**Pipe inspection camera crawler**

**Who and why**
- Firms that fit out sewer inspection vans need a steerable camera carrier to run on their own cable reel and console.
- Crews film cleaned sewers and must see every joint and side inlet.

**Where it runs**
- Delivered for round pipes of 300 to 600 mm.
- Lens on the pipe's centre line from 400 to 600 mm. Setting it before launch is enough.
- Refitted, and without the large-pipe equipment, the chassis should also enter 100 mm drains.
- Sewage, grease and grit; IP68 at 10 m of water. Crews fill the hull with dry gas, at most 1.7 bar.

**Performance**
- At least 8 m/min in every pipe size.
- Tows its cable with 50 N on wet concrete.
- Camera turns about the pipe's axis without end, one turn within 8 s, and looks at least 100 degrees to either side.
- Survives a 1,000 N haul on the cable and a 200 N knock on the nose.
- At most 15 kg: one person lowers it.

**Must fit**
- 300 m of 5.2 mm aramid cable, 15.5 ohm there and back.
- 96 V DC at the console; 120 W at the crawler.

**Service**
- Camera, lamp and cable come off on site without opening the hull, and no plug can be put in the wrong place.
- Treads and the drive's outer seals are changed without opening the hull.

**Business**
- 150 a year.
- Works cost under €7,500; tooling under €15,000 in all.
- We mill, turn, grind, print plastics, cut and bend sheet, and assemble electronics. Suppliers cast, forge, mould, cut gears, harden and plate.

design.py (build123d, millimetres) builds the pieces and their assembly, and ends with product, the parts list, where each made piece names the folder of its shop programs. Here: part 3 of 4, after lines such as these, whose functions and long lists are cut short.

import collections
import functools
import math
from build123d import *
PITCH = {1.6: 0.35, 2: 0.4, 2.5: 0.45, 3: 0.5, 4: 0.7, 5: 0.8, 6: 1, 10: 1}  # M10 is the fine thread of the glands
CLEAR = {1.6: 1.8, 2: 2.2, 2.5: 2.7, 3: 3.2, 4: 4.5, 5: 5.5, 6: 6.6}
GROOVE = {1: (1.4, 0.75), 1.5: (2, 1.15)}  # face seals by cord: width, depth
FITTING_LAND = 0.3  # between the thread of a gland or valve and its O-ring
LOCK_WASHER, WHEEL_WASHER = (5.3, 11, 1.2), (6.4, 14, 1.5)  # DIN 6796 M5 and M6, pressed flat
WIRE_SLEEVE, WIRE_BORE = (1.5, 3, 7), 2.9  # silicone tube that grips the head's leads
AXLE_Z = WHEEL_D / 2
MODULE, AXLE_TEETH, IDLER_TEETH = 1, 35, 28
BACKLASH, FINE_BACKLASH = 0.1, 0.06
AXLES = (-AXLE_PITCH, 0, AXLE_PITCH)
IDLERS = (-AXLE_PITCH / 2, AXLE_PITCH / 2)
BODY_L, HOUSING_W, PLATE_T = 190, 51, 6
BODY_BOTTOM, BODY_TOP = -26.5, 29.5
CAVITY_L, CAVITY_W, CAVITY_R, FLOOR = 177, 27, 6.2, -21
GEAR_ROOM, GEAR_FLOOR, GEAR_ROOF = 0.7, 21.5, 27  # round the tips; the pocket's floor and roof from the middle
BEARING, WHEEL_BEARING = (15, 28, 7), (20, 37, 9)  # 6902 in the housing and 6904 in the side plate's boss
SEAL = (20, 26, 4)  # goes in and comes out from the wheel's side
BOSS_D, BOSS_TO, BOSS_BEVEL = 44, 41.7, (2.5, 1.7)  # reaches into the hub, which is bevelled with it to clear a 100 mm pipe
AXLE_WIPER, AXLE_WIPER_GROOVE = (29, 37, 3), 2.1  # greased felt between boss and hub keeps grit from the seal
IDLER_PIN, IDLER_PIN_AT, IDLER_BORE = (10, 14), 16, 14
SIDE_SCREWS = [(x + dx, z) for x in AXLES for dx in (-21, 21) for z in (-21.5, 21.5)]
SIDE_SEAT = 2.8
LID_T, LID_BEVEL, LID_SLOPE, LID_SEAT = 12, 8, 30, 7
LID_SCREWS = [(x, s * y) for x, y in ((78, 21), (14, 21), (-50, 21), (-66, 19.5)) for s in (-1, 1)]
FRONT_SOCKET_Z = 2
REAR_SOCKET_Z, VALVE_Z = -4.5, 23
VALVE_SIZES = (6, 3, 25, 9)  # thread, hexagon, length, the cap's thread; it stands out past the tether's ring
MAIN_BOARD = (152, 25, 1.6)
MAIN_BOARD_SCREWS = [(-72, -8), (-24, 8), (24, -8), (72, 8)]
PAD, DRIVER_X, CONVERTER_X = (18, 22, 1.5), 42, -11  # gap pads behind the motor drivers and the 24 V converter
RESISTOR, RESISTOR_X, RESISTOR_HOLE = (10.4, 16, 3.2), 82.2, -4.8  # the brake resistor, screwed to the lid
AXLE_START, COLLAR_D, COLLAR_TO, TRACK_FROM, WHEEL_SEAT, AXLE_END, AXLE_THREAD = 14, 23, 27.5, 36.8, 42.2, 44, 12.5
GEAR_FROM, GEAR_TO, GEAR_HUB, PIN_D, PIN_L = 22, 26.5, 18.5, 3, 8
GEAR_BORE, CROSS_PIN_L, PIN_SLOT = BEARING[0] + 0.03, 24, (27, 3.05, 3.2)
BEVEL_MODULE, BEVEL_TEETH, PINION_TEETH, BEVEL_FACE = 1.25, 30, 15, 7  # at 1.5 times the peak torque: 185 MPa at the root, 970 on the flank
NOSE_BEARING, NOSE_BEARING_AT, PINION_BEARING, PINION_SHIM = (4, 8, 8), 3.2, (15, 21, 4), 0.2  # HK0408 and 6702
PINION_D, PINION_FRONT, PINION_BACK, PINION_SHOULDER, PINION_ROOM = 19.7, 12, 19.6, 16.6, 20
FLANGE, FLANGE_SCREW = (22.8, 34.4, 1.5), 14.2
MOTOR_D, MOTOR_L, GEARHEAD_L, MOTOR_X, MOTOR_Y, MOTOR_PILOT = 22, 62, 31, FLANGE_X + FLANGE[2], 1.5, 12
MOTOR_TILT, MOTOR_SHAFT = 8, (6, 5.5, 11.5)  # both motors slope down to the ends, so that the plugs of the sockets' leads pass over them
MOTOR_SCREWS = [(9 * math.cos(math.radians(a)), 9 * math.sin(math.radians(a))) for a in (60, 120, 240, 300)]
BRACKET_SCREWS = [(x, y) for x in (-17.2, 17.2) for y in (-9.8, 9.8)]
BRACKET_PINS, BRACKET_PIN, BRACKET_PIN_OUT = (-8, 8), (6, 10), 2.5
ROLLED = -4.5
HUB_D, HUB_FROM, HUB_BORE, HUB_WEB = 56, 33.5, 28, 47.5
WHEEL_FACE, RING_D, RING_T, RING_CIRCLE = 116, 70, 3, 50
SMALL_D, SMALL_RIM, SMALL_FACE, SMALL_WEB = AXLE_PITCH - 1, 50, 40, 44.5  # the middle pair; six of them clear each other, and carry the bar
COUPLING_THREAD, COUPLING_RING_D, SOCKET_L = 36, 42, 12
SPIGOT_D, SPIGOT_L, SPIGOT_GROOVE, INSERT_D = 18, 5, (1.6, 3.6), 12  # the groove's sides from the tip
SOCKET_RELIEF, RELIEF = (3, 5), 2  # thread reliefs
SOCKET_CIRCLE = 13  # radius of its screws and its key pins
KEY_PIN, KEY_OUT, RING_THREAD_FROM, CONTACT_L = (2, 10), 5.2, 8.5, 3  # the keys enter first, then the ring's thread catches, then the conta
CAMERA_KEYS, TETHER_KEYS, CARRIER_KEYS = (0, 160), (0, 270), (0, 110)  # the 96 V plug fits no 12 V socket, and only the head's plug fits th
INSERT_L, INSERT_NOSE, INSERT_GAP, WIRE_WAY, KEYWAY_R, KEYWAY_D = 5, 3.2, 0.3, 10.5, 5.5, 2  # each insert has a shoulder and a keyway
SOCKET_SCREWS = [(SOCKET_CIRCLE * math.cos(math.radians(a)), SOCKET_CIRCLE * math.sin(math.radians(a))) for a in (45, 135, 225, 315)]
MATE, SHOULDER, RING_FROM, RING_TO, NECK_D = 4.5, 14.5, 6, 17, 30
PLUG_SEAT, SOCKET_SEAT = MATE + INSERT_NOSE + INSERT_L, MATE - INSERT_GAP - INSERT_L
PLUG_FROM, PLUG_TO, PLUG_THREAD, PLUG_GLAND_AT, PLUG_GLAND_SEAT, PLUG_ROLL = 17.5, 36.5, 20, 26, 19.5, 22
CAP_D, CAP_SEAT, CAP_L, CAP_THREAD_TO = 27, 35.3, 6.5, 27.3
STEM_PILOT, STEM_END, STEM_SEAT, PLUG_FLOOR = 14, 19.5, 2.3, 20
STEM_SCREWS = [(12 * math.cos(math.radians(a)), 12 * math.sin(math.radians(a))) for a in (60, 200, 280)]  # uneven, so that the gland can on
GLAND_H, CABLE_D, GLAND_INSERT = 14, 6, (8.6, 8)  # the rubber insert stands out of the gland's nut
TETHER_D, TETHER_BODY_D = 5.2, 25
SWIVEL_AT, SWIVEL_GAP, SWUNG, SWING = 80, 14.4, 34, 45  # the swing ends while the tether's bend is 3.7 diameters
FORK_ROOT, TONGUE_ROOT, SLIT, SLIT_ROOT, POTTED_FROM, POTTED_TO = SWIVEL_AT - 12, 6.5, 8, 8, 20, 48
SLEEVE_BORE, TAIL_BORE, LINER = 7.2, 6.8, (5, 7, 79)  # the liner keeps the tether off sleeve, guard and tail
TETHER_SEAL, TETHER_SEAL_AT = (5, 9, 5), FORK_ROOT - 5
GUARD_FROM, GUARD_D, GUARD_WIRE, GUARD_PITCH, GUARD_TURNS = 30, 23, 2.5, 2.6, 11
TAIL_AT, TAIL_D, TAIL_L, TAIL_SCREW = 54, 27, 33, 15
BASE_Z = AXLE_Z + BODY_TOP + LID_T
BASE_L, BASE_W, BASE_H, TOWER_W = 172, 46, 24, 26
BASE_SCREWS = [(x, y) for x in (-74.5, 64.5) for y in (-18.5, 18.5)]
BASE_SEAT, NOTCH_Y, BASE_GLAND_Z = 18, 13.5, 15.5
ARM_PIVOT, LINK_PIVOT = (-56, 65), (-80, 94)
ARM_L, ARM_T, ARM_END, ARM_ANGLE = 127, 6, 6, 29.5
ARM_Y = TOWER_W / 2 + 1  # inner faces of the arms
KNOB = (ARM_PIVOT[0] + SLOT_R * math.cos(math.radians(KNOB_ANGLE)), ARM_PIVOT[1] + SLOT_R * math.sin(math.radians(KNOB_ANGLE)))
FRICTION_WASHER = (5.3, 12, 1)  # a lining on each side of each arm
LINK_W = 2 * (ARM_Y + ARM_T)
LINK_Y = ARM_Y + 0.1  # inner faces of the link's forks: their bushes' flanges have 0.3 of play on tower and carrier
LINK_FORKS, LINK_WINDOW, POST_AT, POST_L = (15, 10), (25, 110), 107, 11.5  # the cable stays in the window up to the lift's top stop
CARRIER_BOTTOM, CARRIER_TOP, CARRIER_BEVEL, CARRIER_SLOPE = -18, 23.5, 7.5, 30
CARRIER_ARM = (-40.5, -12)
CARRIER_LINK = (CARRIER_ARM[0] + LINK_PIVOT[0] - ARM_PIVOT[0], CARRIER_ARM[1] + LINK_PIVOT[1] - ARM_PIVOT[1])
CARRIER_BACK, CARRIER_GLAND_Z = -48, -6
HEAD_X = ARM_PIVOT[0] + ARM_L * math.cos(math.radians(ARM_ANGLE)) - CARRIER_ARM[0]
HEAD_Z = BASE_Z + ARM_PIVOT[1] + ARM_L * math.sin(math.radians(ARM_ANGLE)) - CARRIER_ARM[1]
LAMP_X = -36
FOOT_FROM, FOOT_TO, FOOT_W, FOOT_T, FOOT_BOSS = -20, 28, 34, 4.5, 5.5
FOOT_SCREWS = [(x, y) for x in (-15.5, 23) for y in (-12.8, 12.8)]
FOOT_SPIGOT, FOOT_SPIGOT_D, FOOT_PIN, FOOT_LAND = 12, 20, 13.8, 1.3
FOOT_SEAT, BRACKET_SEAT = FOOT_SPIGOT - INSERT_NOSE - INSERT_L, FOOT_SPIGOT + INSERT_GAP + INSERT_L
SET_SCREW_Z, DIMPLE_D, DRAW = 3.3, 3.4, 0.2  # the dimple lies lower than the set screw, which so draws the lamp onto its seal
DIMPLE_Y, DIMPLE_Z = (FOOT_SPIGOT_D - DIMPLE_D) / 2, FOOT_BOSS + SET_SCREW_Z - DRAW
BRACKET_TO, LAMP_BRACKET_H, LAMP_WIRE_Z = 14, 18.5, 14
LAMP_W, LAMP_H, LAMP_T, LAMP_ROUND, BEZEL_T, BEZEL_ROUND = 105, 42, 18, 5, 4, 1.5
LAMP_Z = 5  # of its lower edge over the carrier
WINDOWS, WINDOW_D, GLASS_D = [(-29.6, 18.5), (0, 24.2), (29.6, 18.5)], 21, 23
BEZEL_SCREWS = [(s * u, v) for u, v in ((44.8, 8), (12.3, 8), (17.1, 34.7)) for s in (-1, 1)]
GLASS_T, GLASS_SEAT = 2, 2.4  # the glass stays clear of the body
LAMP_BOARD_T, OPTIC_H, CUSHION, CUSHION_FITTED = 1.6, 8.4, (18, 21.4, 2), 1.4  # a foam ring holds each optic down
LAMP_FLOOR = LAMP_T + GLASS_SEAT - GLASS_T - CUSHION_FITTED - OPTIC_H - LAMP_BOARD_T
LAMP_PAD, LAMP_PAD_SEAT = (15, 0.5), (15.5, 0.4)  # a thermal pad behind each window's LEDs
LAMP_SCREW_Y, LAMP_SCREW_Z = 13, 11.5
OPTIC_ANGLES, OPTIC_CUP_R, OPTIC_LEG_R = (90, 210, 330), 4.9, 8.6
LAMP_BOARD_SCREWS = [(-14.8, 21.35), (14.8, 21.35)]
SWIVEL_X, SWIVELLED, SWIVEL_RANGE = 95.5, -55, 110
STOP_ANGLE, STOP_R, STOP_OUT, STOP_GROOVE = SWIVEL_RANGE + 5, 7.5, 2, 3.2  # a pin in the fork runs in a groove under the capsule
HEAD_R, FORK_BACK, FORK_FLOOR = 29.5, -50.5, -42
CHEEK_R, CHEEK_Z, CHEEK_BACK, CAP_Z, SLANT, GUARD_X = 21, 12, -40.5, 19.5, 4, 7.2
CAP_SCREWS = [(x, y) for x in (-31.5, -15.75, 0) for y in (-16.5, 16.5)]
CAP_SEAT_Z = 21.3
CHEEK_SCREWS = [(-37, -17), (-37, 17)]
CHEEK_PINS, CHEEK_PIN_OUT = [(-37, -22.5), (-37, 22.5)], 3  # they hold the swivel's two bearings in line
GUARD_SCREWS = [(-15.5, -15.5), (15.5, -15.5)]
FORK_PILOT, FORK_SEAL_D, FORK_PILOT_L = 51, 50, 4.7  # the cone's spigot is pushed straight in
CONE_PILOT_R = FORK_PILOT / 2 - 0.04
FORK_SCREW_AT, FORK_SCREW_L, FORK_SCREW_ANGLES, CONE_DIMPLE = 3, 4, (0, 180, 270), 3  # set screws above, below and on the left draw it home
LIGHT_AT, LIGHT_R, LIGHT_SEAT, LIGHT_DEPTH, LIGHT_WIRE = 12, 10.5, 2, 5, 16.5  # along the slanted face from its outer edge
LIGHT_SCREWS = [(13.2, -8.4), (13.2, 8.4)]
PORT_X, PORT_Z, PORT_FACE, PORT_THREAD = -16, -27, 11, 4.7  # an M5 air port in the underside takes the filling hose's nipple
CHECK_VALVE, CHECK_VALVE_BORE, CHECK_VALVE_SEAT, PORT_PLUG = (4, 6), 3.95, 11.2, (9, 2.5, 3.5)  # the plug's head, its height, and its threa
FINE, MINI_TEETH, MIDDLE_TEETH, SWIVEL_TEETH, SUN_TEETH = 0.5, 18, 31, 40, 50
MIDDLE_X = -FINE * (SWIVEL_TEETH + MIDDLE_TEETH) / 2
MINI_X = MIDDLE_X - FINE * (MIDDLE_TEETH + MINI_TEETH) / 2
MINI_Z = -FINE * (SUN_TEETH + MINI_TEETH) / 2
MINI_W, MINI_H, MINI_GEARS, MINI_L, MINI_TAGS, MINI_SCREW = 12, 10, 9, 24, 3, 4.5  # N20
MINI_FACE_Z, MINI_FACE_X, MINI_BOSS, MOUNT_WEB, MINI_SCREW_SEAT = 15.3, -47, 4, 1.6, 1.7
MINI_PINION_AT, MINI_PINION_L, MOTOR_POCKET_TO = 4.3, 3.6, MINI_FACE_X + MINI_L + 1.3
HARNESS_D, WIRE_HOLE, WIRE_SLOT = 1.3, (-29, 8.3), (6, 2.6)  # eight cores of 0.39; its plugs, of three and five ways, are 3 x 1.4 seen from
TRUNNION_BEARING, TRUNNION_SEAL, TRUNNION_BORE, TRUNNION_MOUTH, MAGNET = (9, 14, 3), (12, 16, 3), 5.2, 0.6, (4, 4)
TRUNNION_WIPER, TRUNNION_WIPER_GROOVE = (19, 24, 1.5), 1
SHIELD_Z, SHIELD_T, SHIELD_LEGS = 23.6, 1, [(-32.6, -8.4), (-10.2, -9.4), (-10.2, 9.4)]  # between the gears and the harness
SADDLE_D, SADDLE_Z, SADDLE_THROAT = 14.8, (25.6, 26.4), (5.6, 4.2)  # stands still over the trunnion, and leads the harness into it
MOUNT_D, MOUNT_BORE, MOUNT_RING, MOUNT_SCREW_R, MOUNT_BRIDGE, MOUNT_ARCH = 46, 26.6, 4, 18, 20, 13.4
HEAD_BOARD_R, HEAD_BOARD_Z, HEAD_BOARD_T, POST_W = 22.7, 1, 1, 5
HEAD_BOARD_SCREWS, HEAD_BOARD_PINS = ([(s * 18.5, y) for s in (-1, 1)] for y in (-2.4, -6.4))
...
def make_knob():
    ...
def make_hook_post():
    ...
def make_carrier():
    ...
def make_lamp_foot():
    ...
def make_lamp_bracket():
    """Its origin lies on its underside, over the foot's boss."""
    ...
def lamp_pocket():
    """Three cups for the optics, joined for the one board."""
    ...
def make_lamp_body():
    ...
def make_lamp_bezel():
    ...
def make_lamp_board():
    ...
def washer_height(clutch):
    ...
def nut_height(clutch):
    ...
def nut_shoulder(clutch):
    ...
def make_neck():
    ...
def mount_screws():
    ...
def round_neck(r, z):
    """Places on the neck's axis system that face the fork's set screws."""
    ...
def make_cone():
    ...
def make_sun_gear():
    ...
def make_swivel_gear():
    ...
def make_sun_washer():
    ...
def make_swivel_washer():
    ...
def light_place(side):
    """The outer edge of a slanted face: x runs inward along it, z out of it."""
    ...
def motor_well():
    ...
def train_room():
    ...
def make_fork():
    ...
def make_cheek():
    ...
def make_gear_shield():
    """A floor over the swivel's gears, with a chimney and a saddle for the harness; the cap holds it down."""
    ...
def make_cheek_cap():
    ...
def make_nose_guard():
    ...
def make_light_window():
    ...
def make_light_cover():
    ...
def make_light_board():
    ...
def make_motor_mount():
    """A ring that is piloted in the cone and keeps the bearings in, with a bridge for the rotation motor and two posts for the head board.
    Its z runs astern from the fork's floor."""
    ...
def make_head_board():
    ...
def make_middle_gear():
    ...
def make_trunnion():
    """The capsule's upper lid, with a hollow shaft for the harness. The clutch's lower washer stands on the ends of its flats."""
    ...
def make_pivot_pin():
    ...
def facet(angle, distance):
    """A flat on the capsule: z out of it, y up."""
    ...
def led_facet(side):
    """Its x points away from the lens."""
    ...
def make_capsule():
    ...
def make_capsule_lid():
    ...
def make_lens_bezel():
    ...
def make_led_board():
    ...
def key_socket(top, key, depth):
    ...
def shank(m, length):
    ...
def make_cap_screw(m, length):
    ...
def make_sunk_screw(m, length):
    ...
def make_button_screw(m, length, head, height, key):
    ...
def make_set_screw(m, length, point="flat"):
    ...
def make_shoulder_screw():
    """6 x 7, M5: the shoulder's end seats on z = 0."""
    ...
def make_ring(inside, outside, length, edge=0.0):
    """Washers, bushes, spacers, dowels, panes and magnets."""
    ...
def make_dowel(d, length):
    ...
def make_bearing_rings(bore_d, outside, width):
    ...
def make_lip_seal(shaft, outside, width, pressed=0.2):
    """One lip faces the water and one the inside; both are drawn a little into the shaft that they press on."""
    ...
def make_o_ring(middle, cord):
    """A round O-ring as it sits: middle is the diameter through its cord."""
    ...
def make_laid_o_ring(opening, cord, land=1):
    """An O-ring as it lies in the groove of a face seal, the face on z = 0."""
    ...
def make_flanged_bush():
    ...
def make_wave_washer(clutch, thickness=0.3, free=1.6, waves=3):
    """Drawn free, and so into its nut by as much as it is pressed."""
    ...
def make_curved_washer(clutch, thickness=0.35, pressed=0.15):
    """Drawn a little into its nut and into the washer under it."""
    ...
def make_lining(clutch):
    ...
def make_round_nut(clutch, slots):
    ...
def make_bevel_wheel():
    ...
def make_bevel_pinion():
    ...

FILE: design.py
def make_drive_motor():
    r = MOTOR_D / 2
    with BuildPart() as motor:  # the gearhead's face on z = 0
        revolve(outline((3.05, 2), (MOTOR_PILOT / 2 - 0.3, 2), (MOTOR_PILOT / 2 - 0.01, 1.7), (MOTOR_PILOT / 2 - 0.01, 0), (r, 0), (r, 0.4 - GEARHEAD_L), (r - 0.4, -GEARHEAD_L), (r, -0.4 - GEARHEAD_L), (r, 3 - MOTOR_L), (8.5, 3 - MOTOR_L), (8.5, -MOTOR_L), (0, -MOTOR_L), (0, -6), (3.05, -6)), Axis.Z)
        drill([Pos(*p) for p in MOTOR_SCREWS], 2, 4.5)
    return motor.part


def make_d_shaft(d, across, length, inside):
    with BuildPart() as shaft:
        with Locations((0, 0, -inside)):
            Cylinder(d / 2, inside + 2.4, align=ON_FLOOR)
        extrude(flatted_bore(d, across), length, UP)
    return shaft.part


def make_mini_motor():
    with BuildPart() as motor:  # N20; the gearbox's face on z = 0, its two threads along x
        with Locations((0, 0, -MINI_GEARS)):
            Box(MINI_W, MINI_H, MINI_GEARS, align=ON_FLOOR)
        extrude(Pos(0, 0, -MINI_L) * flatted_bore(MINI_W, MINI_H, True), MINI_L - MINI_GEARS, UP)
        Cylinder(MINI_BOSS / 2, 0.8, align=ON_FLOOR)
        with Locations((0, 0, -MINI_L - 1)):
            Cylinder(2.5, 1, align=ON_FLOOR)
        with Locations((-4, 0, -MINI_L - MINI_TAGS), (4, 0, -MINI_L - MINI_TAGS)):
            Box(0.4, 1.8, MINI_TAGS, align=ON_FLOOR)
        drill([Pos(0, 0, 0.8)], 3.1, 4.8)
        drill([Pos(s * MINI_SCREW, 0) for s in (-1, 1)], 1.6, 2.5)
    return motor.part


def make_mini_pinion():
    with BuildPart() as pinion:
        extrude(spur(FINE, MINI_TEETH, 0, FINE_BACKLASH), MINI_PINION_L, UP)
        extrude(flatted_bore(3.02, 2.52), MINI_PINION_L, UP, mode=Mode.SUBTRACT)
    return pinion.part


def make_insert(male):
    """Eight contacts in a potted body with a lug on +x. It faces -z: pins, or a nose with sockets, stand out from z = 0."""
    with BuildPart() as insert:
        Cylinder(INSERT_D / 2 - 0.03, INSERT_L, align=ON_FLOOR)
        with Locations((KEYWAY_R, 0)):
            Cylinder(KEYWAY_D / 2 - 0.03, INSERT_L, align=ON_FLOOR)
        with Locations((0, 0, -CONTACT_L if male else -INSERT_NOSE)):
            if not male:
                Cylinder(INSERT_D / 2 - 0.2, INSERT_NOSE, align=ON_FLOOR)
            with PolarLocations(3.6, 8):
                Cylinder(0.5, CONTACT_L, align=ON_FLOOR, mode=Mode.ADD if male else Mode.SUBTRACT)
    return insert.part


def make_gland():
    wide, floor = GLAND_INSERT[0] / 2, GLAND_H - GLAND_INSERT[1]
    with BuildPart() as gland:  # M10 x 1, seated on z = 0
        revolve(outline((3.1, -5), (4.5, -5), (5, -4.5), (5, 0), (8, 0), (8, 2.4), (7.2, 3), (5.8, 3), (5.8, 4), (7.2, 4), (8, 4.6), (8, 10.4), (6.2, 12), (wide, 12), (wide, floor), (3.1, floor)), Axis.Z)
        with BuildSketch():
            Circle(9)
            RegularPolygon(7, 6, major_radius=False, mode=Mode.SUBTRACT)
        extrude(amount=GLAND_H, mode=Mode.SUBTRACT)
        extrude(seal_groove(disc(10), 1, FITTING_LAND), GROOVE[1][1], UP, mode=Mode.SUBTRACT)
    return gland.part


def make_valve(thread, hexagon, length, stub):
    with BuildPart() as valve:  # M6, seated on z = 0; its stub has a tyre valve's thread
        revolve(outline((1.2, -thread), (2.6, -thread), (3, 0.4 - thread), (3, 0), (5.6, 0), (5.6, hexagon), (3.3, hexagon), (3.3, length - stub), (3.85, length - stub), (3.85, length), (1.2, length)), Axis.Z)
        with BuildSketch():
            Circle(6)
            RegularPolygon(5, 6, major_radius=False, mode=Mode.SUBTRACT)
        extrude(amount=hexagon, mode=Mode.SUBTRACT)
        extrude(seal_groove(disc(6), 1, FITTING_LAND), GROOVE[1][1], UP, mode=Mode.SUBTRACT)
    return valve.part


def make_valve_cap(depth):
    """Its floor lies on z = 0."""
    with BuildPart() as cap:
        revolve(outline((3.85, -depth), (4.8, -depth), (4.8, 1.5, 1.2), (0, 1.5), (0, 0), (3.85, 0)), Axis.Z)
    return cap.part


def make_check_valve():
    """Its inlet lies on z = 0. A pin pushed in there lets the air out."""
    d, length = CHECK_VALVE
    with BuildPart() as valve:
        revolve(outline((0.8, 0), (d / 2, 0), (d / 2, 0.6 - length), (d / 2 - 0.3, -length), (0.8, -length)), Axis.Z)
    return valve.part


def make_port_plug():
    head, height, length = PORT_PLUG
    with BuildPart() as plug:  # M5, seated on z = 0
        revolve(outline(*shank(5, length), (2.5, 0), (head / 2, 0), (head / 2, height - 0.6), (head / 2 - 0.6, height), (0, height)), Axis.Z)
        key_socket(height, 3, height)
        extrude(seal_groove(disc(5), 1, FITTING_LAND), GROOVE[1][1], UP, mode=Mode.SUBTRACT)
    return plug.part


def make_slip_ring():
    """Case and rotor; the rotor's stub stands out at +z, and is driven by its flats."""
    with BuildPart() as case:
        revolve(outline((0, -SLIP_RING_L), (INSERT_D / 2 - 0.03, -SLIP_RING_L), (INSERT_D / 2 - 0.03, 0), (2.3, 0), (2.3, -16), (0, -16)), Axis.Z)
    with BuildPart() as rotor:
        revolve(outline((0, -15.9), (2.25, -15.9), (2.25, 4), (1.25, 5), (0, 5)), Axis.Z)
        two_flats(ROTOR_FLATS, 0.5, 5)
    return case.part, rotor.part


def make_camera():
    with BuildPart() as camera:  # looks along +z
        with Locations((0, 0, CAMERA_BACK)):
            Box(13, 13, 8, align=ON_FLOOR)
        revolve(outline((0, CAMERA_BACK + 8), (4.97, CAMERA_BACK + 8), (4.97, 15.2), (3.6, 15.2), (2.2, 14), (0, 14.5)), Axis.Z)
    return camera.part


def make_optic():
    with BuildPart() as optic:  # three reflector cups on three legs, for three LEDs
        with Locations((0, 0, 2.4)):
            Cylinder(10, OPTIC_H - 2.4, align=ON_FLOOR)
        with Locations(*[polar(OPTIC_LEG_R, a) for a in OPTIC_ANGLES]):
            Cylinder(1.3, 2.4, align=ON_FLOOR)
            Cylinder(0.72, 2.8)
        bore([Pos(*polar(OPTIC_CUP_R, a), OPTIC_H) for a in OPTIC_ANGLES], (8, 0), (3.5, 4))
    return optic.part


def make_resistor():
    with BuildPart() as resistor:  # TO-220
        add(make_block(*RESISTOR))
        drill([Pos(0, RESISTOR_HOLE, RESISTOR[2])], CLEAR[3], RESISTOR[2])
    return resistor.part


def make_block(length, width, height, r=0.5):
    with BuildPart() as block:
        extrude(rounded(length, width, r), height, UP)
    return block.part


# Where the groups stand

CHASSIS, LID, LIFT = Pos(0, 0, AXLE_Z), Pos(0, 0, AXLE_Z + BODY_TOP), Pos(0, 0, BASE_Z)
HALVES = [CHASSIS, CHASSIS * Rot(0, 0, 180)]  # right, left
SIDES = [half * facing((0, 0, 0), RIGHT, AHEAD) for half in HALVES]
OVER = Rot(180, 0, 0)
STUBS = [side * Pos(x, 0) * Rot(0, 0, ROLLED + (0 if x else 180)) for side in SIDES for x in AXLES]
BIG, SMALL = [STUBS[k] for k in (0, 2, 3, 5)], [STUBS[k] for k in (1, 4)]
IDLER_PLACES = [side * Pos(x, 0) * Rot(0, 0, (x < 0) * 180 / IDLER_TEETH - ROLLED * AXLE_TEETH / IDLER_TEETH) for side in SIDES for x in IDLERS]
MOTOR_AXES = [SIDES[0] * axis for axis in motor_axes()]
MOTORS = [axis * Pos(0, 0, MOTOR_X) * Rot(0, 180, 0) for axis in MOTOR_AXES]
PINIONS = [axis * Rot(0, 0, -(ROLLED + MOTOR_TILT) * BEVEL_TEETH / PINION_TEETH) for axis in MOTOR_AXES]
CARRIER = Pos(HEAD_X, 0, HEAD_Z)

FRONT, REAR, NECK = CHASSIS * facing((BODY_L / 2, 0, FRONT_SOCKET_Z), AHEAD, UP), CHASSIS * facing((-BODY_L / 2, 0, REAR_SOCKET_Z), ASTERN, UP), CARRIER * facing((0, 0, 0), AHEAD, UP)
SOCKETS = [FRONT, REAR, NECK]
KEYS = [CAMERA_KEYS, TETHER_KEYS, CARRIER_KEYS]
IN_SOCKET, IN_PLUG = Pos(0, 0, SOCKET_SEAT + INSERT_L) * OVER, Pos(0, 0, PLUG_SEAT - INSERT_L)
PLUG = FRONT * Rot(0, 0, -PLUG_ROLL)
SLEEVE = REAR * Pos(0, 0, SWIVEL_AT) * Rot(SWUNG, 0, 0)
GLANDS = [PLUG * facing((PLUG_GLAND_SEAT, 0, PLUG_GLAND_AT), AHEAD, UP), LIFT * facing((BASE_L / 2, 0, BASE_GLAND_Z), AHEAD, UP), CARRIER * facing((CARRIER_BACK, 0, CARRIER_GLAND_Z), ASTERN, UP)]
LINK = LIFT * Pos(LINK_PIVOT[0], 0, LINK_PIVOT[1]) * Rot(0, -ARM_ANGLE, 0)
POST = LINK * facing((POST_AT, -LINK_W / 2, 0), RIGHT)
PIVOTS = [LIFT * p for p in on_both_sides((ARM_PIVOT, LINK_PIVOT), TOWER_W / 2)] + [CARRIER * p for p in on_both_sides((CARRIER_ARM, CARRIER_LINK), TOWER_W / 2)]
KNOBS = [LIFT * p for p in on_both_sides([KNOB], TOWER_W / 2)]
FOOT = CARRIER * Pos(LAMP_X, 0, CARRIER_TOP)
BRACKET, LAMP = FOOT * Pos(0, 0, FOOT_BOSS), FOOT * facing((BRACKET_TO, 0, LAMP_Z), AHEAD, LEFT)
FORK = CARRIER * Pos(SWIVEL_X, 0, 0)
INSIDE = FORK * facing((FORK_FLOOR, 0, 0), ASTERN, RIGHT)
MINIS = [FORK * facing((MINI_FACE_X, 0, MINI_Z), ASTERN, RIGHT), FORK * Pos(MINI_X, 0, MINI_FACE_Z) * Rot(0, 0, 90)]  # rotation, swivel
MINI_SHAFTS = [MINIS[0], MINIS[1] * Rot(0, 0, SWIVELLED * SWIVEL_TEETH / MINI_TEETH)]
LIGHTS = [FORK * light_place(side) for side in (-1, 1)]
VALVE, PORT = CHASSIS * facing((-BODY_L / 2, 0, VALVE_Z), ASTERN), FORK * facing((PORT_X, 0, PORT_Z), DOWN)
FORK_SCREWS = [NECK * place for place in round_neck(CONE_PILOT_R - CONE_DIMPLE / 2 + DRAW + 3 / 8 + FORK_SCREW_L, CONE_JOINT + FORK_SCREW_AT)]
DRUM = FORK * Rot(0, 0, SWIVELLED)
LENS, LEDS = DRUM * facet(0, LENS_FACET), [DRUM * led_facet(side) for side in (-1, 1)]
SHAFTS = ["Axle-1", "Drive axle-1", "Axle-2", "Axle-3", "Drive axle-2", "Axle-4"]
# The live side of each coupling has the shrouded contacts; all pins lie within their shells
SOCKET_INSERTS, PLUG_INSERTS = ["Socket insert-1", "Plug insert-2", "Socket insert-3"], ["Plug insert-1", "Socket insert-2", "Plug insert-3"]


def at(place, x=0, y=0, z=0):
    return [round(v, 3) for v in (place * Pos(x, y, z)).position]


def along(place, x=0, y=0, z=1):
    return [round(v, 5) for v in ((place * Pos(x, y, z)).position - place.position).normalized()]


def way(body, place, radius, *points):
    """A cable's run through corners given in a group's own sizes, each bent to the radius."""
    p = [(place * Pos(*point)).position for point in points]
    runs = [(b - a).normalized() for a, b in zip(p, p[1:])]
    stops = [(p[0], runs[0])]
    for corner, before, after in zip(p[1:], runs, runs[1:]):
        lead = radius * math.tan(math.radians(before.get_angle(after)) / 2)
        stops += [(corner - before * lead, before), (corner + after * lead, after)]
    stops.append((p[-1], runs[-1]))
    return [[body, [round(v, 2) for v in a], [round(v, 3) for v in d]] for k, (a, d) in enumerate(stops) if k == 0 or (a - stops[k - 1][0]).length > 0.5]


def copies(name, *numbers):
    return [f"{name}-{k}" for k in numbers]


def span(name, first, last):
    return copies(name, *range(first, last + 1))


def put(names, source=None, travel=25):
    return {"put": [names] if isinstance(names, str) else names, **({"from": list(source), "travel": travel} if source else {})}


def put_by(name, *moves):
    return {"put": [name], "path": [list(move) for move in moves]}


def group(name, *steps):
    return {"group": name, "steps": list(steps)}


def thread(male, d, start, end, pitch=None):
    start, end = ([0, 0, z] if isinstance(z, (int, float)) else list(z) for z in (start, end))
    return {"male": male, "d": d, "pitch": pitch or PITCH.get(d, 1), "from": start, "to": end}


def made(folder, material, finish, *threads):
    return {"folder": folder, "material": material, "finish": finish, **({"threads": list(threads)} if threads else {})}


def unit(name, material, finish, grams, *threads):
    return {"bought": name, "material": material, "finish": finish, "grams": grams, **({"threads": list(threads)} if threads else {})}


def standard(name):
    return {"bought": name, "material": "stainless steel 304", "finish": "stainless steel"}


def o_ring(opening, cord, land=1):
    length = grown(opening, land + GROOVE[cord][0] / 2).face().outer_wire().length
    return {"bought": f"O-ring {round(length / math.pi - cord)} x {cord}, NBR 70, laid in its groove", "material": "rubber NBR", "finish": "black rubber"}


def side_steps(k):
    """One side's gear train; k is 0 on the right and 1 on the left. Each axle is built on the bench, and slips into the housing with its bearings."""
    out, inward, stubs, idlers = along(SIDES[k]), along(SIDES[k], z=-1), range(3 * k + 1, 3 * k + 4), (2 * k + 1, 2 * k + 2)
    return [
        put(copies("Idler pin", *idlers), out),
        *[step for n in idlers for step in (group(f"idler {n}", put(f"Idler-{n}"), put(f"Idler bush-{n}", out, 10)), put(f"@idler {n}", out))],
        *[step for n in stubs for step in (
            group(f"axle {n}", put(SHAFTS[n - 1]), put(f"Cross pin-{n}", along(STUBS[n - 1], 1, 0, 0)), put(f"Axle gear-{n}", inward, 30), put([f"Axle bearing inner-{n}", f"Axle bearing outer-{n}"], inward),
                  put([f"Wheel bearing inner-{n}", f"Wheel bearing outer-{n}"], out), put(copies("Locking pin", 2 * n - 1, 2 * n), out)),
            put(f"@axle {n}", out, 40))],
        put(f"Side seal-{k + 1}", out), put(f"Side plate-{k + 1}", out, 30), put(span("Side screw", 12 * k + 1, 12 * k + 12), out), put(copies("Axle seal", *stubs), out),
        put(copies("Axle wiper", *stubs), out)]


def motor_steps(n):
    """A gearmotor with its pinion slides into the bracket; the bevel wheel is laid in from the side."""
    back, front = along(MOTORS[n - 1], z=-1), along(MOTORS[n - 1])
    return [group(f"pinion {n}", put(f"Bevel pinion-{n}"), put([f"Pinion bearing inner-{n}", f"Pinion bearing outer-{n}"], back)),
            group(f"motor {n}", put(f"Motor flange-{n}"), put([f"Drive motor-{n}", f"Drive shaft-{n}"], back), put(span("Motor screw", 4 * n - 3, 4 * n), front), put(f"Pinion shim-{n}", front), put(f"@pinion {n}", front)),
            put(f"Nose bearing-{n}", back, 30), put(f"@motor {n}", back, 30), put(copies("Flange screw", 2 * n - 1, 2 * n), back, 75), put(f"Bevel wheel-{n}", along(SIDES[n - 1]))]


def socket_steps(n):
    out = along(SOCKETS[n - 1])
    return [group(f"socket {n}", put(f"Socket-{n}"), put(SOCKET_INSERTS[n - 1], out), put(copies("Key pin", 2 * n - 1, 2 * n), out), put(f"Spigot seal-{n}", along(SOCKETS[n - 1], z=-1), 10)),
            put(f"@socket {n}", out), put(span("Socket screw", 4 * n - 3, 4 * n), out)]


def plug_steps(n):
    back = along(SOCKETS[n - 1], z=-1)
    return [put(PLUG_INSERTS[n - 1], back), put(f"Spigot seal-{n + 3}", back, 10), put(f"Coupling ring-{n}", along(SOCKETS[n - 1]), 110)]


def fitting_steps(seal, place, *fitting):
    return [group(fitting[0].lower(), put(list(fitting)), put(seal, along(place, z=-1), 10)), put(f"@{fitting[0].lower()}", along(place))]


def gland_steps(n):
    return fitting_steps(f"Gland seal-{n}", GLANDS[n - 1], f"Gland-{n}", f"Gland insert-{n}")


def wheel_steps(n):
    out = along(BIG[n - 1])
    return [group(f"tyre {n}", put(f"Tyre core-{n}"), put(f"Tyre-{n}", out, 40)),
            group(f"wheel {n}", put(f"Hub-{n}"), put(f"Hub liner-{n}", out, 75), put(f"@tyre {n}", out, 40), put(f"Wheel ring-{n}", out), put(span("Ring screw", 4 * n - 3, 4 * n), out)),
            put(f"@wheel {n}", out), put(f"Wheel washer-{n}", out, 80), put(f"Wheel screw-{n}", out, 90)]


def small_wheel_steps(n):
    out = along(SMALL[n - 1])
    return [group(f"small wheel {n}", put(f"Small hub-{n}"), put(f"Small tyre-{n}", out)),
            put(f"@small wheel {n}", out), put(f"Small wheel screw-{n}", out)]


if __name__ == "__main__":
    side_plate, plain_axle, drive_axle, axle_gear, idler = make_side_plate(), make_axle(), make_drive_axle(), make_axle_gear(), make_idler()
    hub, hub_liner, tyre, tyre_core, wheel_ring, small_hub, small_tyre = make_hub(), make_hub_liner(), make_tyre(), make_tyre_core(), make_wheel_ring(), make_small_hub(), make_small_tyre()
    motor_flange, socket, coupling_ring, arm, knob = make_motor_flange(), make_socket(), make_coupling_ring(), make_arm(), make_knob()
    light_board, light_window, light_cover, led_board = make_light_board(), make_light_window(), make_light_cover(), make_led_board()
    bevel_wheel, bevel_pinion, drive_motor, mini_motor, mini_pinion = make_bevel_wheel(), make_bevel_pinion(), make_drive_motor(), make_mini_motor(), make_mini_pinion()
    axle_seal, side_seal, gland, optic, swivel_washer = make_lip_seal(*SEAL), make_laid_o_ring(gear_pocket(), 1.5), make_gland(), make_optic(), make_swivel_washer()
    drive_shaft, mini_shaft, bush, shoulder_screw = make_d_shaft(*MOTOR_SHAFT, 5.9), make_d_shaft(3, 2.5, 8, 3.9), make_flanged_bush(), make_shoulder_screw()
    contacts, pins, gap_pad, led_glass = make_insert(False), make_insert(True), make_block(PAD[0], PAD[1], PAD[2] + 0.25), make_block(LED_WINDOW[0] - 0.2, LED_WINDOW[1] - 0.2, PANE, 2.2)
    swivel_screw, fork_screw, slip_ring = make_set_screw(5, 8, "dog"), make_set_screw(3, FORK_SCREW_L, "cone"), make_slip_ring()
    foot_seal, gland_seal = make_laid_o_ring(disc(INSERT_D), 1, FOOT_LAND), make_laid_o_ring(disc(10), 1, FITTING_LAND)
    axle_bearing, wheel_bearing, pinion_bearing, neck_bearing, trunnion_bearing = (make_bearing_rings(*sizes) for sizes in (BEARING, WHEEL_BEARING, PINION_BEARING, NECK_BEARING, TRUNNION_BEARING))
    neck_bearings = [NECK * Pos(0, 0, z) for z in (CONE_BEARINGS, SUN_FROM - NECK_BEARING[2])]
    bezel, drum_ends = LAMP * Pos(0, 0, LAMP_T), [DRUM * Pos(x, y, s * DRUM_H) * Rot(90 - 90 * s, 0, 0) for s in (-1, 1) for x, y in DRUM_SCREWS]
    clamp = 2 * FRICTION_WASHER[2] + ARM_T

    assembly = Compound(children=[
        CHASSIS * make_housing(),  # Housing-1
        *[side * Pos(0, 0, HOUSING_W / 2) * side_plate for side in SIDES],  # Side plate
        *[side * Pos(0, 0, HOUSING_W / 2) * side_seal for side in SIDES],  # Side seal
        *[side * Pos(x, z, HOUSING_W / 2 + SIDE_SEAT) * make_cap_screw(3, 8) for side in SIDES for x, z in SIDE_SCREWS],  # Side screw
        *[stub * Pos(0, 0, GEAR_FLOOR - BEARING[2]) * axle_bearing[0] for stub in STUBS],  # Axle bearing inner
        *[stub * Pos(0, 0, GEAR_FLOOR - BEARING[2]) * axle_bearing[1] for stub in STUBS],  # Axle bearing outer
        *[stub * Pos(0, 0, COLLAR_TO) * wheel_bearing[0] for stub in STUBS],  # Wheel bearing inner
        *[stub * Pos(0, 0, COLLAR_TO) * wheel_bearing[1] for stub in STUBS],  # Wheel bearing outer
        *[stub * Pos(0, 0, BOSS_TO) * OVER * axle_seal for stub in STUBS],  # Axle seal
        *[stub * Pos(0, 0, BOSS_TO - AXLE_WIPER_GROOVE) * make_ring(*AXLE_WIPER) for stub in STUBS],  # Axle wiper
        *[stub * plain_axle for stub in BIG],  # Axle
        *[stub * drive_axle for stub in SMALL],  # Drive axle
        *[stub * place * make_dowel(PIN_D, PIN_L) for stub in STUBS for place in locking_pins(AXLE_END - PIN_L)],  # Locking pin
        *[stub * facing((-CROSS_PIN_L / 2, 0, GEAR_TO - PIN_SLOT[2] + PIN_D / 2), AHEAD) * make_dowel(PIN_D, CROSS_PIN_L) for stub in STUBS],  # Cross pin
        *[stub * axle_gear for stub in STUBS],  # Axle gear
        *[place * Pos(0, 0, IDLER_PIN_AT) * make_ring(0, *IDLER_PIN, 0.5) for place in IDLER_PLACES],  # Idler pin
        *[place * Pos(0, 0, GEAR_FROM) * idler for place in IDLER_PLACES],  # Idler
        *[place * Pos(0, 0, GEAR_FROM - 0.25) * make_ring(IDLER_PIN[0] + 0.08, IDLER_BORE + 0.03, 5, 0.2) for place in IDLER_PLACES],  # Idler bush
        *[stub * Pos(0, 0, MOTOR_Y) * bevel_wheel for stub in SMALL],  # Bevel wheel
        SIDES[0] * make_motor_bracket(),  # Motor bracket-1
        *[CHASSIS * Pos(x, 0, FLOOR - BRACKET_PIN_OUT) * make_dowel(*BRACKET_PIN) for x in BRACKET_PINS],  # Bracket pin
        *[place * motor_flange for place in MOTORS],  # Motor flange
        *[place * Pos(0, s * FLANGE_SCREW) * OVER * make_cap_screw(3, 8) for place in MOTORS for s in (-1, 1)],  # Flange screw
        *[place * drive_motor for place in MOTORS],  # Drive motor
        *[place * Pos(0, 0, MOTOR_X) * Rot(0, 180, 0) * drive_shaft for place in PINIONS],  # Drive shaft
        *[place * bevel_pinion for place in PINIONS],  # Bevel pinion
        *[place * Pos(0, 0, PINION_BACK) * pinion_bearing[0] for place in PINIONS],  # Pinion bearing inner
        *[place * Pos(0, 0, PINION_BACK) * pinion_bearing[1] for place in PINIONS],  # Pinion bearing outer
        *[place * Pos(0, 0, FLANGE[2]) * make_ring(PINION_BEARING[1] - 3, PINION_BEARING[1] - 0.1, PINION_SHIM) for place in MOTORS],  # Pinion shim
        *[axis * Pos(0, 0, NOSE_BEARING_AT) * make_ring(NOSE_BEARING[0] + 0.02, *NOSE_BEARING[1:], 0.4) for axis in MOTOR_AXES],  # Nose bearing
        *[place * Pos(x, y, FLANGE[2]) * make_sunk_screw(2, 5) for place in MOTORS for x, y in MOTOR_SCREWS],  # Motor screw
        *[CHASSIS * Pos(x, y, BODY_BOTTOM) * OVER * make_sunk_screw(3, 12) for x, y in BRACKET_SCREWS],  # Bracket screw
        *[CHASSIS * Pos(x, y, FLOOR + GROOVE[1][1] / 2) * make_o_ring(4, 1) for x, y in BRACKET_SCREWS],  # Bracket seal
        VALVE * make_valve(*VALVE_SIZES),  # Valve-1
        VALVE * OVER * make_laid_o_ring(disc(6), 1, FITTING_LAND),  # Valve seal-1
        VALVE * Pos(0, 0, VALVE_SIZES[2]) * make_valve_cap(7),  # Valve cap-1
        LID * make_laid_o_ring(cavity(), 1.5),  # Lid seal-1
        LID * make_lid(),  # Lid-1
        *[LID * Pos(x, y, LID_SEAT) * make_cap_screw(3, 12) for x, y in LID_SCREWS],  # Lid screw
        *[LID * Pos(x, 0, -0.25) * gap_pad for x in (-DRIVER_X, CONVERTER_X, DRIVER_X)],  # Gap pad
        LID * OVER * make_main_board(),  # Main board-1
        *[LID * Pos(x, y, -MAIN_BOARD[2]) * OVER * make_cap_screw(2.5, 6) for x, y in MAIN_BOARD_SCREWS],  # Board screw
        LID * Pos(RESISTOR_X, 0, -RESISTOR[2]) * make_resistor(),  # Brake resistor-1
        LID * Pos(RESISTOR_X, RESISTOR_HOLE, -RESISTOR[2]) * OVER * make_cap_screw(3, 8),  # Resistor screw-1

        *[stub * hub for stub in BIG],  # Hub
        *[stub * hub_liner for stub in BIG],  # Hub liner
        *[stub * tyre for stub in BIG],  # Tyre
        *[stub * tyre_core for stub in BIG],  # Tyre core
        *[stub * Pos(0, 0, WHEEL_FACE - RING_T) * wheel_ring for stub in BIG],  # Wheel ring
        *[stub * Pos(x, y, WHEEL_FACE) * make_sunk_screw(3, 8) for stub in BIG for x, y in ring_screws()],  # Ring screw
        *[stub * Pos(0, 0, HUB_WEB) * make_ring(*WHEEL_WASHER) for stub in BIG],  # Wheel washer
        *[stub * Pos(0, 0, HUB_WEB + WHEEL_WASHER[2]) * make_cap_screw(6, 16) for stub in BIG],  # Wheel screw
        *[stub * small_hub for stub in SMALL],  # Small hub
        *[stub * small_tyre for stub in SMALL],  # Small tyre
        *[stub * Pos(0, 0, SMALL_WEB) * make_button_screw(6, 10, 13.6, 3.3, 4) for stub in SMALL],  # Small wheel screw

        *[place * socket for place in SOCKETS],  # Socket
        *[place * Pos(x, y, SOCKET_L - 6) * make_cap_screw(2.5, 10) for place in SOCKETS for x, y in SOCKET_SCREWS],  # Socket screw
        *[place * Pos(*polar(SOCKET_CIRCLE, a), SOCKET_L + KEY_OUT - KEY_PIN[1]) * make_dowel(*KEY_PIN) for place, angles in zip(SOCKETS, KEYS) for a in angles],  # Key pin
        FOOT * Pos(-FOOT_PIN, 0) * make_dowel(*KEY_PIN),  # Key pin-7
        *[place * Pos(0, 0, z + sum(SPIGOT_GROOVE) / 2) * make_o_ring(SPIGOT_D - 1.2, 1.5) for z in (-SPIGOT_L, MATE) for place in SOCKETS],  # Spigot seal
        *[place * contacts for place in (FRONT * IN_SOCKET, REAR * IN_PLUG, NECK * IN_SOCKET, FOOT * Pos(0, 0, FOOT_SEAT + INSERT_L) * Rot(0, 180, 0))],  # Socket insert
        *[place * pins for place in (FRONT * IN_PLUG, REAR * IN_SOCKET, NECK * IN_PLUG, FOOT * Pos(0, 0, BRACKET_SEAT - INSERT_L) * Rot(0, 0, 180))],  # Plug insert
        *[place * coupling_ring for place in SOCKETS],  # Coupling ring
        FRONT * make_plug_stem(),  # Plug stem-1
        PLUG * make_plug_body(),  # Plug body-1
        PLUG * Pos(0, 0, CAP_SEAT) * make_port_cap(),  # Port cap-1
        PLUG * Pos(0, 0, CAP_SEAT) * make_laid_o_ring(disc(PLUG_THREAD), 1),  # Plug seal-1
        PLUG * Pos(0, 0, PLUG_FROM) * OVER * make_laid_o_ring(disc(STEM_PILOT), 1),  # Stem seal-1
        *[FRONT * Pos(x, y, SOCKET_L + STEM_SEAT) * OVER * make_cap_screw(2, 8) for x, y in STEM_SCREWS],  # Stem screw
        *[place * gland for place in GLANDS],  # Gland
        *[place * Pos(0, 0, GLAND_H - GLAND_INSERT[1]) * make_ring(CABLE_D, *GLAND_INSERT, 0.5) for place in GLANDS],  # Gland insert
        *[place * OVER * gland_seal for place in GLANDS],  # Gland seal
        REAR * make_tether_plug(),  # Tether plug-1
        *[REAR * facing((s * (SWIVEL_GAP / 2 + 5.25), 0, SWIVEL_AT), (s, 0, 0)) * swivel_screw for s in (-1, 1)],  # Swivel screw
        REAR * Pos(0, 0, POTTED_FROM) * make_ring(TETHER_D + 0.05, WIRE_WAY - 0.04, POTTED_TO - POTTED_FROM),  # Tether potting-1
        REAR * Pos(0, 0, TETHER_SEAL_AT) * make_ring(TETHER_SEAL[0], TETHER_SEAL[1] + 0.6, TETHER_SEAL[2]),  # Tether grommet-1
        SLEEVE * make_tether_sleeve(),  # Tether sleeve-1
        SLEEVE * Pos(0, 0, GUARD_FROM + GUARD_WIRE / 2) * make_bend_guard(),  # Bend guard-1
        SLEEVE * Pos(0, 0, TAIL_AT) * make_tether_tail(),  # Tether tail-1
        SLEEVE * Pos(0, 0, TAIL_AT + TAIL_L - LINER[2]) * make_ring(*LINER),  # Tail liner-1
        SLEEVE * facing((LINER[1] / 2 - 0.3 + 10, 0, TAIL_AT + TAIL_SCREW), AHEAD) * make_set_screw(3, 10),  # Tail screw-1

        LIFT * make_lift_base(),  # Lift base-1
        *[LIFT * Pos(x, y, BASE_SEAT) * make_ring(4.3, 9, 0.8) for x, y in BASE_SCREWS],  # Base washer
        *[LIFT * Pos(x, y, BASE_SEAT + 0.8) * make_cap_screw(4, 25) for x, y in BASE_SCREWS],  # Base screw
        *[LIFT * facing((ARM_PIVOT[0], y, ARM_PIVOT[1]), RIGHT, AHEAD) * Rot(0, 0, ARM_ANGLE) * arm for y in (-ARM_Y, ARM_Y + ARM_T)],  # Arm
        LINK * make_link(),  # Link-1
        *[place * Pos(0, 0, y - TOWER_W / 2) * OVER * bush for place, y in zip(PIVOTS, 2 * [ARM_Y, ARM_Y, LINK_Y, LINK_Y])],  # Pivot bush
        *[place * shoulder_screw for place in PIVOTS],  # Pivot screw
        *[place * Pos(0, 0, z) * make_ring(*FRICTION_WASHER) for z in (0, clamp - FRICTION_WASHER[2]) for place in KNOBS],  # Friction washer
        *[place * Pos(0, 0, clamp) * make_ring(*LOCK_WASHER) for place in KNOBS],  # Lock washer
        *[place * Pos(0, 0, clamp + LOCK_WASHER[2]) * knob for place in KNOBS],  # Knob
        POST * make_hook_post(),  # Hook post-1
        POST * Pos(0, 0, POST_L) * make_cap_screw(5, 18),  # Post screw-1
        CARRIER * make_carrier(),  # Carrier-1

        FOOT * make_lamp_foot(),  # Lamp foot-1
        *[FOOT * place * foot_seal for place in (OVER, Pos(0, 0, FOOT_SPIGOT))],  # Foot seal
        *[FOOT * Pos(x, y, FOOT_T) * make_sunk_screw(3, 8) for x, y in FOOT_SCREWS],  # Foot screw
        BRACKET * make_lamp_bracket(),  # Lamp bracket-1
        BRACKET * facing((0, DIMPLE_Y + DRAW + 3 / 8 + 8, SET_SCREW_Z), LEFT) * make_set_screw(3, 8, "cone"),  # Lamp set screw-1
        LAMP * Pos(0, LAMP_WIRE_Z) * make_laid_o_ring(disc(4), 1, 0.8),  # Wire seal-1
        *[LAMP * Pos(s * LAMP_SCREW_Y, LAMP_SCREW_Z, FOOT_FROM + 8 - BRACKET_TO) * OVER * make_cap_screw(3, 30) for s in (-1, 1)],  # Lamp screw
        LAMP * make_lamp_body(),  # Lamp body-1
        *[LAMP * Pos(u, v, LAMP_FLOOR - LAMP_PAD_SEAT[1]) * make_ring(0, *LAMP_PAD) for u, v in WINDOWS],  # Lamp thermal pad
        LAMP * Pos(0, 0, LAMP_FLOOR) * make_lamp_board(),  # Lamp board-1
        *[LAMP * Pos(u, v, LAMP_FLOOR + LAMP_BOARD_T) * make_cap_screw(2, 5) for u, v in LAMP_BOARD_SCREWS],  # Lamp board screw
        *[LAMP * Pos(u, v, LAMP_FLOOR + LAMP_BOARD_T) * optic for u, v in WINDOWS],  # Optic
        *[LAMP * Pos(u, v, LAMP_FLOOR + LAMP_BOARD_T + OPTIC_H) * make_ring(*CUSHION) for u, v in WINDOWS],  # Optic cushion
        bezel * make_laid_o_ring(lamp_pocket(), 1, 1.5),  # Bezel seal-1
        *[bezel * Pos(u, v, GLASS_SEAT - GLASS_T) * make_ring(0, GLASS_D - 0.2, GLASS_T) for u, v in WINDOWS],  # Lamp glass
        bezel * make_lamp_bezel(),  # Lamp bezel-1
        *[bezel * Pos(u, v, BEZEL_T) * make_sunk_screw(3, 10) for u, v in BEZEL_SCREWS],  # Bezel screw

        NECK * make_neck(),  # Neck-1
        NECK * Pos(0, 0, NECK_END) * slip_ring[0],  # Slip ring case-1
        NECK * Pos(0, 0, NECK_END) * Rot(0, 0, 90) * slip_ring[1],  # Slip ring rotor-1
        NECK * make_sun_gear(),  # Sun gear-1
        *[NECK * Pos(0, 0, SUN_CLUTCH.gear + z) * make_lining(SUN_CLUTCH) for z in (-LINING, CLUTCH_WEB)],  # Sun lining
        NECK * Pos(0, 0, washer_height(SUN_CLUTCH)) * make_sun_washer(),  # Sun washer-1
        NECK * Pos(0, 0, washer_height(SUN_CLUTCH) + CLUTCH_WASHER) * make_wave_washer(SUN_CLUTCH),  # Sun spring-1
        NECK * Pos(0, 0, nut_height(SUN_CLUTCH)) * make_round_nut(SUN_CLUTCH, 4),  # Sun nut-1
        NECK * Pos(0, 0, NECK_END - RING_MAGNET[2]) * make_ring(*RING_MAGNET),  # Ring magnet-1
        NECK * make_cone(),  # Cone-1
        NECK * Pos(0, 0, NECK_SEAL_AT) * make_lip_seal(*NECK_SEAL),  # Neck seal-1
        NECK * Pos(0, 0, PLUG_FROM) * make_ring(*NECK_WIPER),  # Neck wiper-1
        *[place * neck_bearing[0] for place in neck_bearings],  # Neck bearing inner
        *[place * neck_bearing[1] for place in neck_bearings],  # Neck bearing outer
        neck_bearings[1] * OVER * make_ring(NECK_BEARING[0] + 0.1, NECK_BEARING[0] + 4, NECK_SHIM),  # Inner shim-1
        neck_bearings[1] * OVER * make_ring(NECK_BEARING[1] - 4, NECK_BEARING[1] - 0.1, NECK_SHIM),  # Outer shim-1
        NECK * Pos(0, 0, CONE_GROOVE + GROOVE[1.5][0] / 2) * make_o_ring(FORK_SEAL_D - 1.2, 1.5),  # Cone seal-1
        FORK * make_fork(),  # Fork-1
        *[place * fork_screw for place in FORK_SCREWS],  # Fork screw
        INSIDE * make_motor_mount(),  # Motor mount-1
        *[INSIDE * Pos(y, z, MOUNT_FOOT - MOUNT_RING) * OVER * make_cap_screw(2, 8) for y, z in mount_screws()],  # Mount screw

        *[place * mini_motor for place in MINIS],  # Head motor
        *[place * mini_shaft for place in MINI_SHAFTS],  # Head motor shaft
        *[place * Pos(0, 0, MINI_PINION_AT) * mini_pinion for place in MINI_SHAFTS],  # Head pinion
        *[MINIS[0] * Pos(s * MINI_SCREW, 0, MOUNT_WEB) * make_cap_screw(1.6, 3) for s in (-1, 1)],  # Rotation motor screw
        *[MINIS[1] * Pos(s * MINI_SCREW, 0, CAP_Z - MINI_SCREW_SEAT - MINI_FACE_Z) * make_cap_screw(1.6, 4) for s in (-1, 1)],  # Swivel motor screw
        *[INSIDE * Pos(y, z, POST_TOP - BOARD_PIN_OUT) * make_dowel(*BOARD_PIN) for y, z in HEAD_BOARD_PINS],  # Board pin
        INSIDE * Pos(0, 0, HEAD_BOARD_Z) * make_head_board(),  # Head board-1
        *[INSIDE * Pos(y, z, HEAD_BOARD_Z) * OVER * make_cap_screw(2, 5) for y, z in HEAD_BOARD_SCREWS],  # Head board screw
        *[place * Pos(0, 0, -LIGHT_DEPTH) * light_board for place in LIGHTS],  # Light board
        *[place * Pos(0, 0, -LIGHT_SEAT) * light_window for place in LIGHTS],  # Light window
        *[place * light_cover for place in LIGHTS],  # Light cover
        *[place * Pos(*p, 1) * make_button_screw(2, 4, 3.5, 1.3, 1.3) for place in LIGHTS for p in LIGHT_SCREWS],  # Light screw
        FORK * make_nose_guard(),  # Nose guard-1
        *[FORK * facing((GUARD_X + 2, y, z), AHEAD) * make_cap_screw(2, 6) for y, z in GUARD_SCREWS],  # Guard screw
        PORT * Pos(0, 0, CHECK_VALVE[1] - CHECK_VALVE_SEAT) * make_check_valve(),  # Head valve-1
        PORT * make_port_plug(),  # Head valve cap-1
        PORT * OVER * make_laid_o_ring(disc(5), 1, FITTING_LAND),  # Port seal-1
        FORK * Pos(0, 0, -CHEEK_Z - PIVOT_SEAT) * make_pivot_pin(),  # Pivot pin-1
        FORK * Pos(0, 0, MAGNET_SEAT - MAGNET[1] - CHEEK_Z - PIVOT_SEAT) * make_ring(0, *MAGNET, 0.15),  # Magnet-1
        FORK * Pos(0, STOP_R, STOP_OUT - PIN_L - CHEEK_Z) * make_dowel(PIN_D, PIN_L),  # Stop pin-1
        *[FORK * Pos(x, y, CHEEK_Z + CHEEK_PIN_OUT - PIN_L) * make_dowel(PIN_D, PIN_L) for x, y in CHEEK_PINS],  # Cheek pin
        FORK * Pos(0, 0, CHEEK_Z) * make_laid_o_ring(motor_well(), 1, 0.8),  # Well seal-1
        FORK * make_cheek(),  # Cheek-1
        *[FORK * Pos(x, y, CAP_Z - 3.5) * make_cap_screw(2.5, 8) for x, y in CHEEK_SCREWS],  # Cheek screw
        FORK * Pos(0, 0, CHEEK_Z) * make_lip_seal(*TRUNNION_SEAL),  # Trunnion seal-1
        FORK * Pos(0, 0, CHEEK_Z + TRUNNION_WIPER_GROOVE) * OVER * make_ring(*TRUNNION_WIPER),  # Trunnion wiper-1
        FORK * Pos(0, 0, CAP_Z - TRUNNION_BEARING[2]) * trunnion_bearing[0],  # Trunnion bearing inner-1
        FORK * Pos(0, 0, CAP_Z - TRUNNION_BEARING[2]) * trunnion_bearing[1],  # Trunnion bearing outer-1
        FORK * Pos(MIDDLE_X, 0, CAP_Z - 4) * make_dowel(PIN_D, 8),  # Gear pin-1
        FORK * Pos(MIDDLE_X, 0) * Rot(0, 0, 180 - SWIVELLED * SWIVEL_TEETH / MIDDLE_TEETH) * make_middle_gear(),  # Middle gear-1
        DRUM * make_trunnion(),  # Trunnion-1
        DRUM * make_swivel_gear(),  # Swivel gear-1
        *[DRUM * Pos(0, 0, SWIVEL_CLUTCH.gear + z) * make_lining(SWIVEL_CLUTCH) for z in (-LINING, CLUTCH_WEB)],  # Swivel lining
        *[DRUM * Pos(0, 0, z) * swivel_washer for z in (SWIVEL_CLUTCH.gear - LINING - CLUTCH_WASHER, washer_height(SWIVEL_CLUTCH))],  # Swivel washer
        DRUM * Pos(0, 0, washer_height(SWIVEL_CLUTCH) + CLUTCH_WASHER) * make_curved_washer(SWIVEL_CLUTCH),  # Swivel spring-1
        DRUM * Pos(0, 0, nut_shoulder(SWIVEL_CLUTCH)) * make_ring(SWIVEL_CLUTCH.thread + 0.05, SWIVEL_CLUTCH.thread + 1, SWIVEL_CLUTCH.spacer),  # Swivel spacer-1
        DRUM * Pos(0, 0, nut_height(SWIVEL_CLUTCH)) * make_round_nut(SWIVEL_CLUTCH, 2),  # Swivel nut-1
        FORK * make_gear_shield(),  # Gear shield-1
        *[place * Pos(LIGHT_WIRE, 0, -LIGHT_DEPTH - WIRE_SLEEVE[2]) * make_ring(*WIRE_SLEEVE) for place in LIGHTS],  # Wire sleeve
        FORK * Pos(0, 0, CAP_Z) * make_laid_o_ring(train_room(), 1, 0.8),  # Cap seal-1
        FORK * make_cheek_cap(),  # Cheek cap-1
        *[FORK * Pos(x, y, CAP_SEAT_Z) * make_cap_screw(2, 12) for x, y in CAP_SCREWS[:2]],  # Long cap screw
        *[FORK * Pos(x, y, CAP_SEAT_Z) * make_cap_screw(2, 6) for x, y in CAP_SCREWS[2:]],  # Cap screw
        DRUM * make_capsule(),  # Capsule-1
        DRUM * facet(0, 0) * make_camera(),  # Camera-1
        LENS * Pos(0, 0, -PANE) * make_ring(0, 12.4, PANE),  # Lens glass-1
        LENS * make_lens_bezel(),  # Lens bezel-1
        *[LENS * Pos(*p, 1.5) * make_sunk_screw(1.6, 4) for p in LENS_SCREWS],  # Lens screw
        *[place * Pos(0, 0, -LED_DEPTH) * led_board for place in LEDS],  # LED board
        *[place * Pos(*LED_SCREW, LED_BOARD_T - LED_DEPTH) * make_cap_screw(1.6, 3) for place in LEDS],  # LED screw
        *[place * Pos(*LED_WIRE, -LED_DEPTH) * OVER * make_ring(*WIRE_SLEEVE[:2], 3) for place in LEDS],  # Short wire sleeve
        *[place * Pos(0, 0, -PANE) * led_glass for place in LEDS],  # LED glass
        DRUM * make_capsule_lid(),  # Capsule lid-1
        *[DRUM * Pos(0, 0, s * sum(DRUM_GROOVE) / 2) * make_o_ring(DRUM_BORE - 0.77, 1) for s in (-1, 1)],  # Capsule seal
        DRUM * Pos(0, 0, -BUSH_FLOOR) * OVER * make_ring(6.06, 8.03, 3, 0.15),  # Capsule bush-1
        DRUM * Pos(0, 0, -DRUM_FLOOR) * make_block(12, 12, 1),  # Swivel encoder-1
        *[place * make_sunk_screw(2, 5) for place in drum_ends],  # Capsule screw
    ])

    BRASS, ALUMINIUM, STAINLESS, SHAFT_STEEL, GEAR_STEEL = "brass C360", "aluminium 6061-T6", "stainless steel 303", "stainless steel 316", "alloy steel 42CrMo4"
    NICKEL, BRIGHT, GREY, BLACK, DARK = "#a89c90 nickel", "#c2bab1 stainless steel", "#b0b3b2 anodised aluminium", "#18181a anodised aluminium", "#4a4643 anodised aluminium"
    BUSH_PLASTIC = "acetal (POM) with solid lubricant"  # these bushes lie in the water, in which acetal keeps its size
    WHEELS = ["right rear wheel", "right middle wheel", "right drive", "left drive", "left middle wheel", "left rear wheel"]
    IDLER_NAMES = ["right rear idler", "right front idler", "left front idler", "left rear idler"]
    big = lambda n: [*(f"{name}-{n}" for name in ("Hub", "Hub liner", "Tyre", "Tyre core", "Wheel ring", "Wheel washer", "Wheel screw")), *span("Ring screw", 4 * n - 3, 4 * n)]
    small = lambda n: [f"{name}-{n}" for name in ("Small hub", "Small tyre", "Small wheel screw", "Bevel wheel")]
    ones = lambda *names: [f"{name}-1" for name in names]
    hinge = lambda name, on, place, axis, **more: {"name": name, "type": "hinge", "on": on, "moves": name, "at": at(place), "axis": list(axis), **more}
    gears = lambda follows, drive, ratio, *between: {"follows": follows, "drive": drive, "ratio": ratio, "between": list(between)}
    drive_unit = "brushless planetary gear motor 22 mm, 24 V 30 W 1.6 A, 28 mN m, 85:1, 116 rpm, 1.7 N m, with Hall sensors"
    head_unit = "micro metal gear motor N20, 12 V, 30 rpm, 0.06 N m steady, 0.22 N m stalled"
    slip_unit, small_bearing, large_bearing = "capsule slip ring 12 mm, 6 ways, 2 A", "ball bearing 679, 9 x 14 x 3", "ball bearing 6904, 20 x 37 x 9, static rating 3.65 kN"
    pinion_unit, gland_unit = "ball bearing 6702, 15 x 21 x 4, dynamic rating 0.94 kN", "brass cable gland M10 x 1, cable 4 to 6.5 mm, IP68"
    board_face, head_board_face, shield_top = BODY_TOP - MAIN_BOARD[2], FORK_FLOOR - HEAD_BOARD_Z, SHIELD_Z + SHIELD_T
    over_shield, over_saddle, riser = shield_top + HARNESS_D / 2 + 0.15, SADDLE_Z[1] + HARNESS_D / 2 + 0.15, (WIRE_HOLE[0] - 0.6, WIRE_HOLE[1])
    from_socket = lambda at, run: [(head_board_face + x, -at[0], at[1]) for x in (0, run)]
    each = lambda count, *names: [name for name in names for _ in range(count)]
    LOCKED = {  # threads that turn or shake, and what each copy goes into
        "Pivot screw": each(4, "Lift base-1", "Carrier-1"), "Swivel screw": each(2, "Tether plug-1"), "Small wheel screw": span("Drive axle", 1, 2), "Ring screw": each(4, *span("Hub", 1, 4)),
        "Motor screw": each(4, *span("Drive motor", 1, 2)), "Bracket screw": each(4, "Motor bracket-1"), "Flange screw": each(4, "Motor bracket-1"), "Mount screw": each(4, "Cone-1"),
        "Rotation motor screw": each(2, "Head motor-1"), "Swivel motor screw": each(2, "Head motor-2"), "Stem screw": each(3, "Plug body-1"), "Fork screw": each(3, "Fork-1"),
        "Sun nut": ["Neck-1"], "Swivel nut": ["Trunnion-1"]}

    product = {
        "name": "Pipe inspection camera crawler",
        "yearly": 150,
        "pieces": {
            "Housing": made("housing", BRASS, NICKEL), "Lid": made("lid", BRASS, NICKEL), "Side plate": made("side_plate", BRASS, NICKEL),
            "Axle": made("axle", SHAFT_STEEL, BRIGHT), "Drive axle": made("drive_axle", SHAFT_STEEL, BRIGHT),
            "Axle gear": made("axle_gear", GEAR_STEEL, "steel"), "Idler": made("idler", GEAR_STEEL, "steel"),
            "Motor bracket": made("motor_bracket", ALUMINIUM, "aluminium"), "Motor flange": made("motor_flange", "stainless steel 304", BRIGHT), "Main board": made("main_board", "FR4", "green"),
            "Hub": made("hub", STAINLESS, BRIGHT), "Hub liner": made("hub_liner", STAINLESS, BRIGHT), "Wheel ring": made("wheel_ring", STAINLESS, BRIGHT), "Tyre": made("tyre", "rubber NBR", "black rubber"),
            "Tyre core": made("tyre_core", "acetal (POM)", "black plastic"), "Small hub": made("small_hub", STAINLESS, BRIGHT), "Small tyre": made("small_tyre", "rubber NBR", "black rubber"),
            "Socket": made("socket", STAINLESS, BRIGHT, thread(True, COUPLING_THREAD, SOCKET_RELIEF[1], SOCKET_L)),
            "Coupling ring": made("coupling_ring", STAINLESS, BRIGHT, thread(False, COUPLING_THREAD, RING_THREAD_FROM, SHOULDER - RELIEF)),
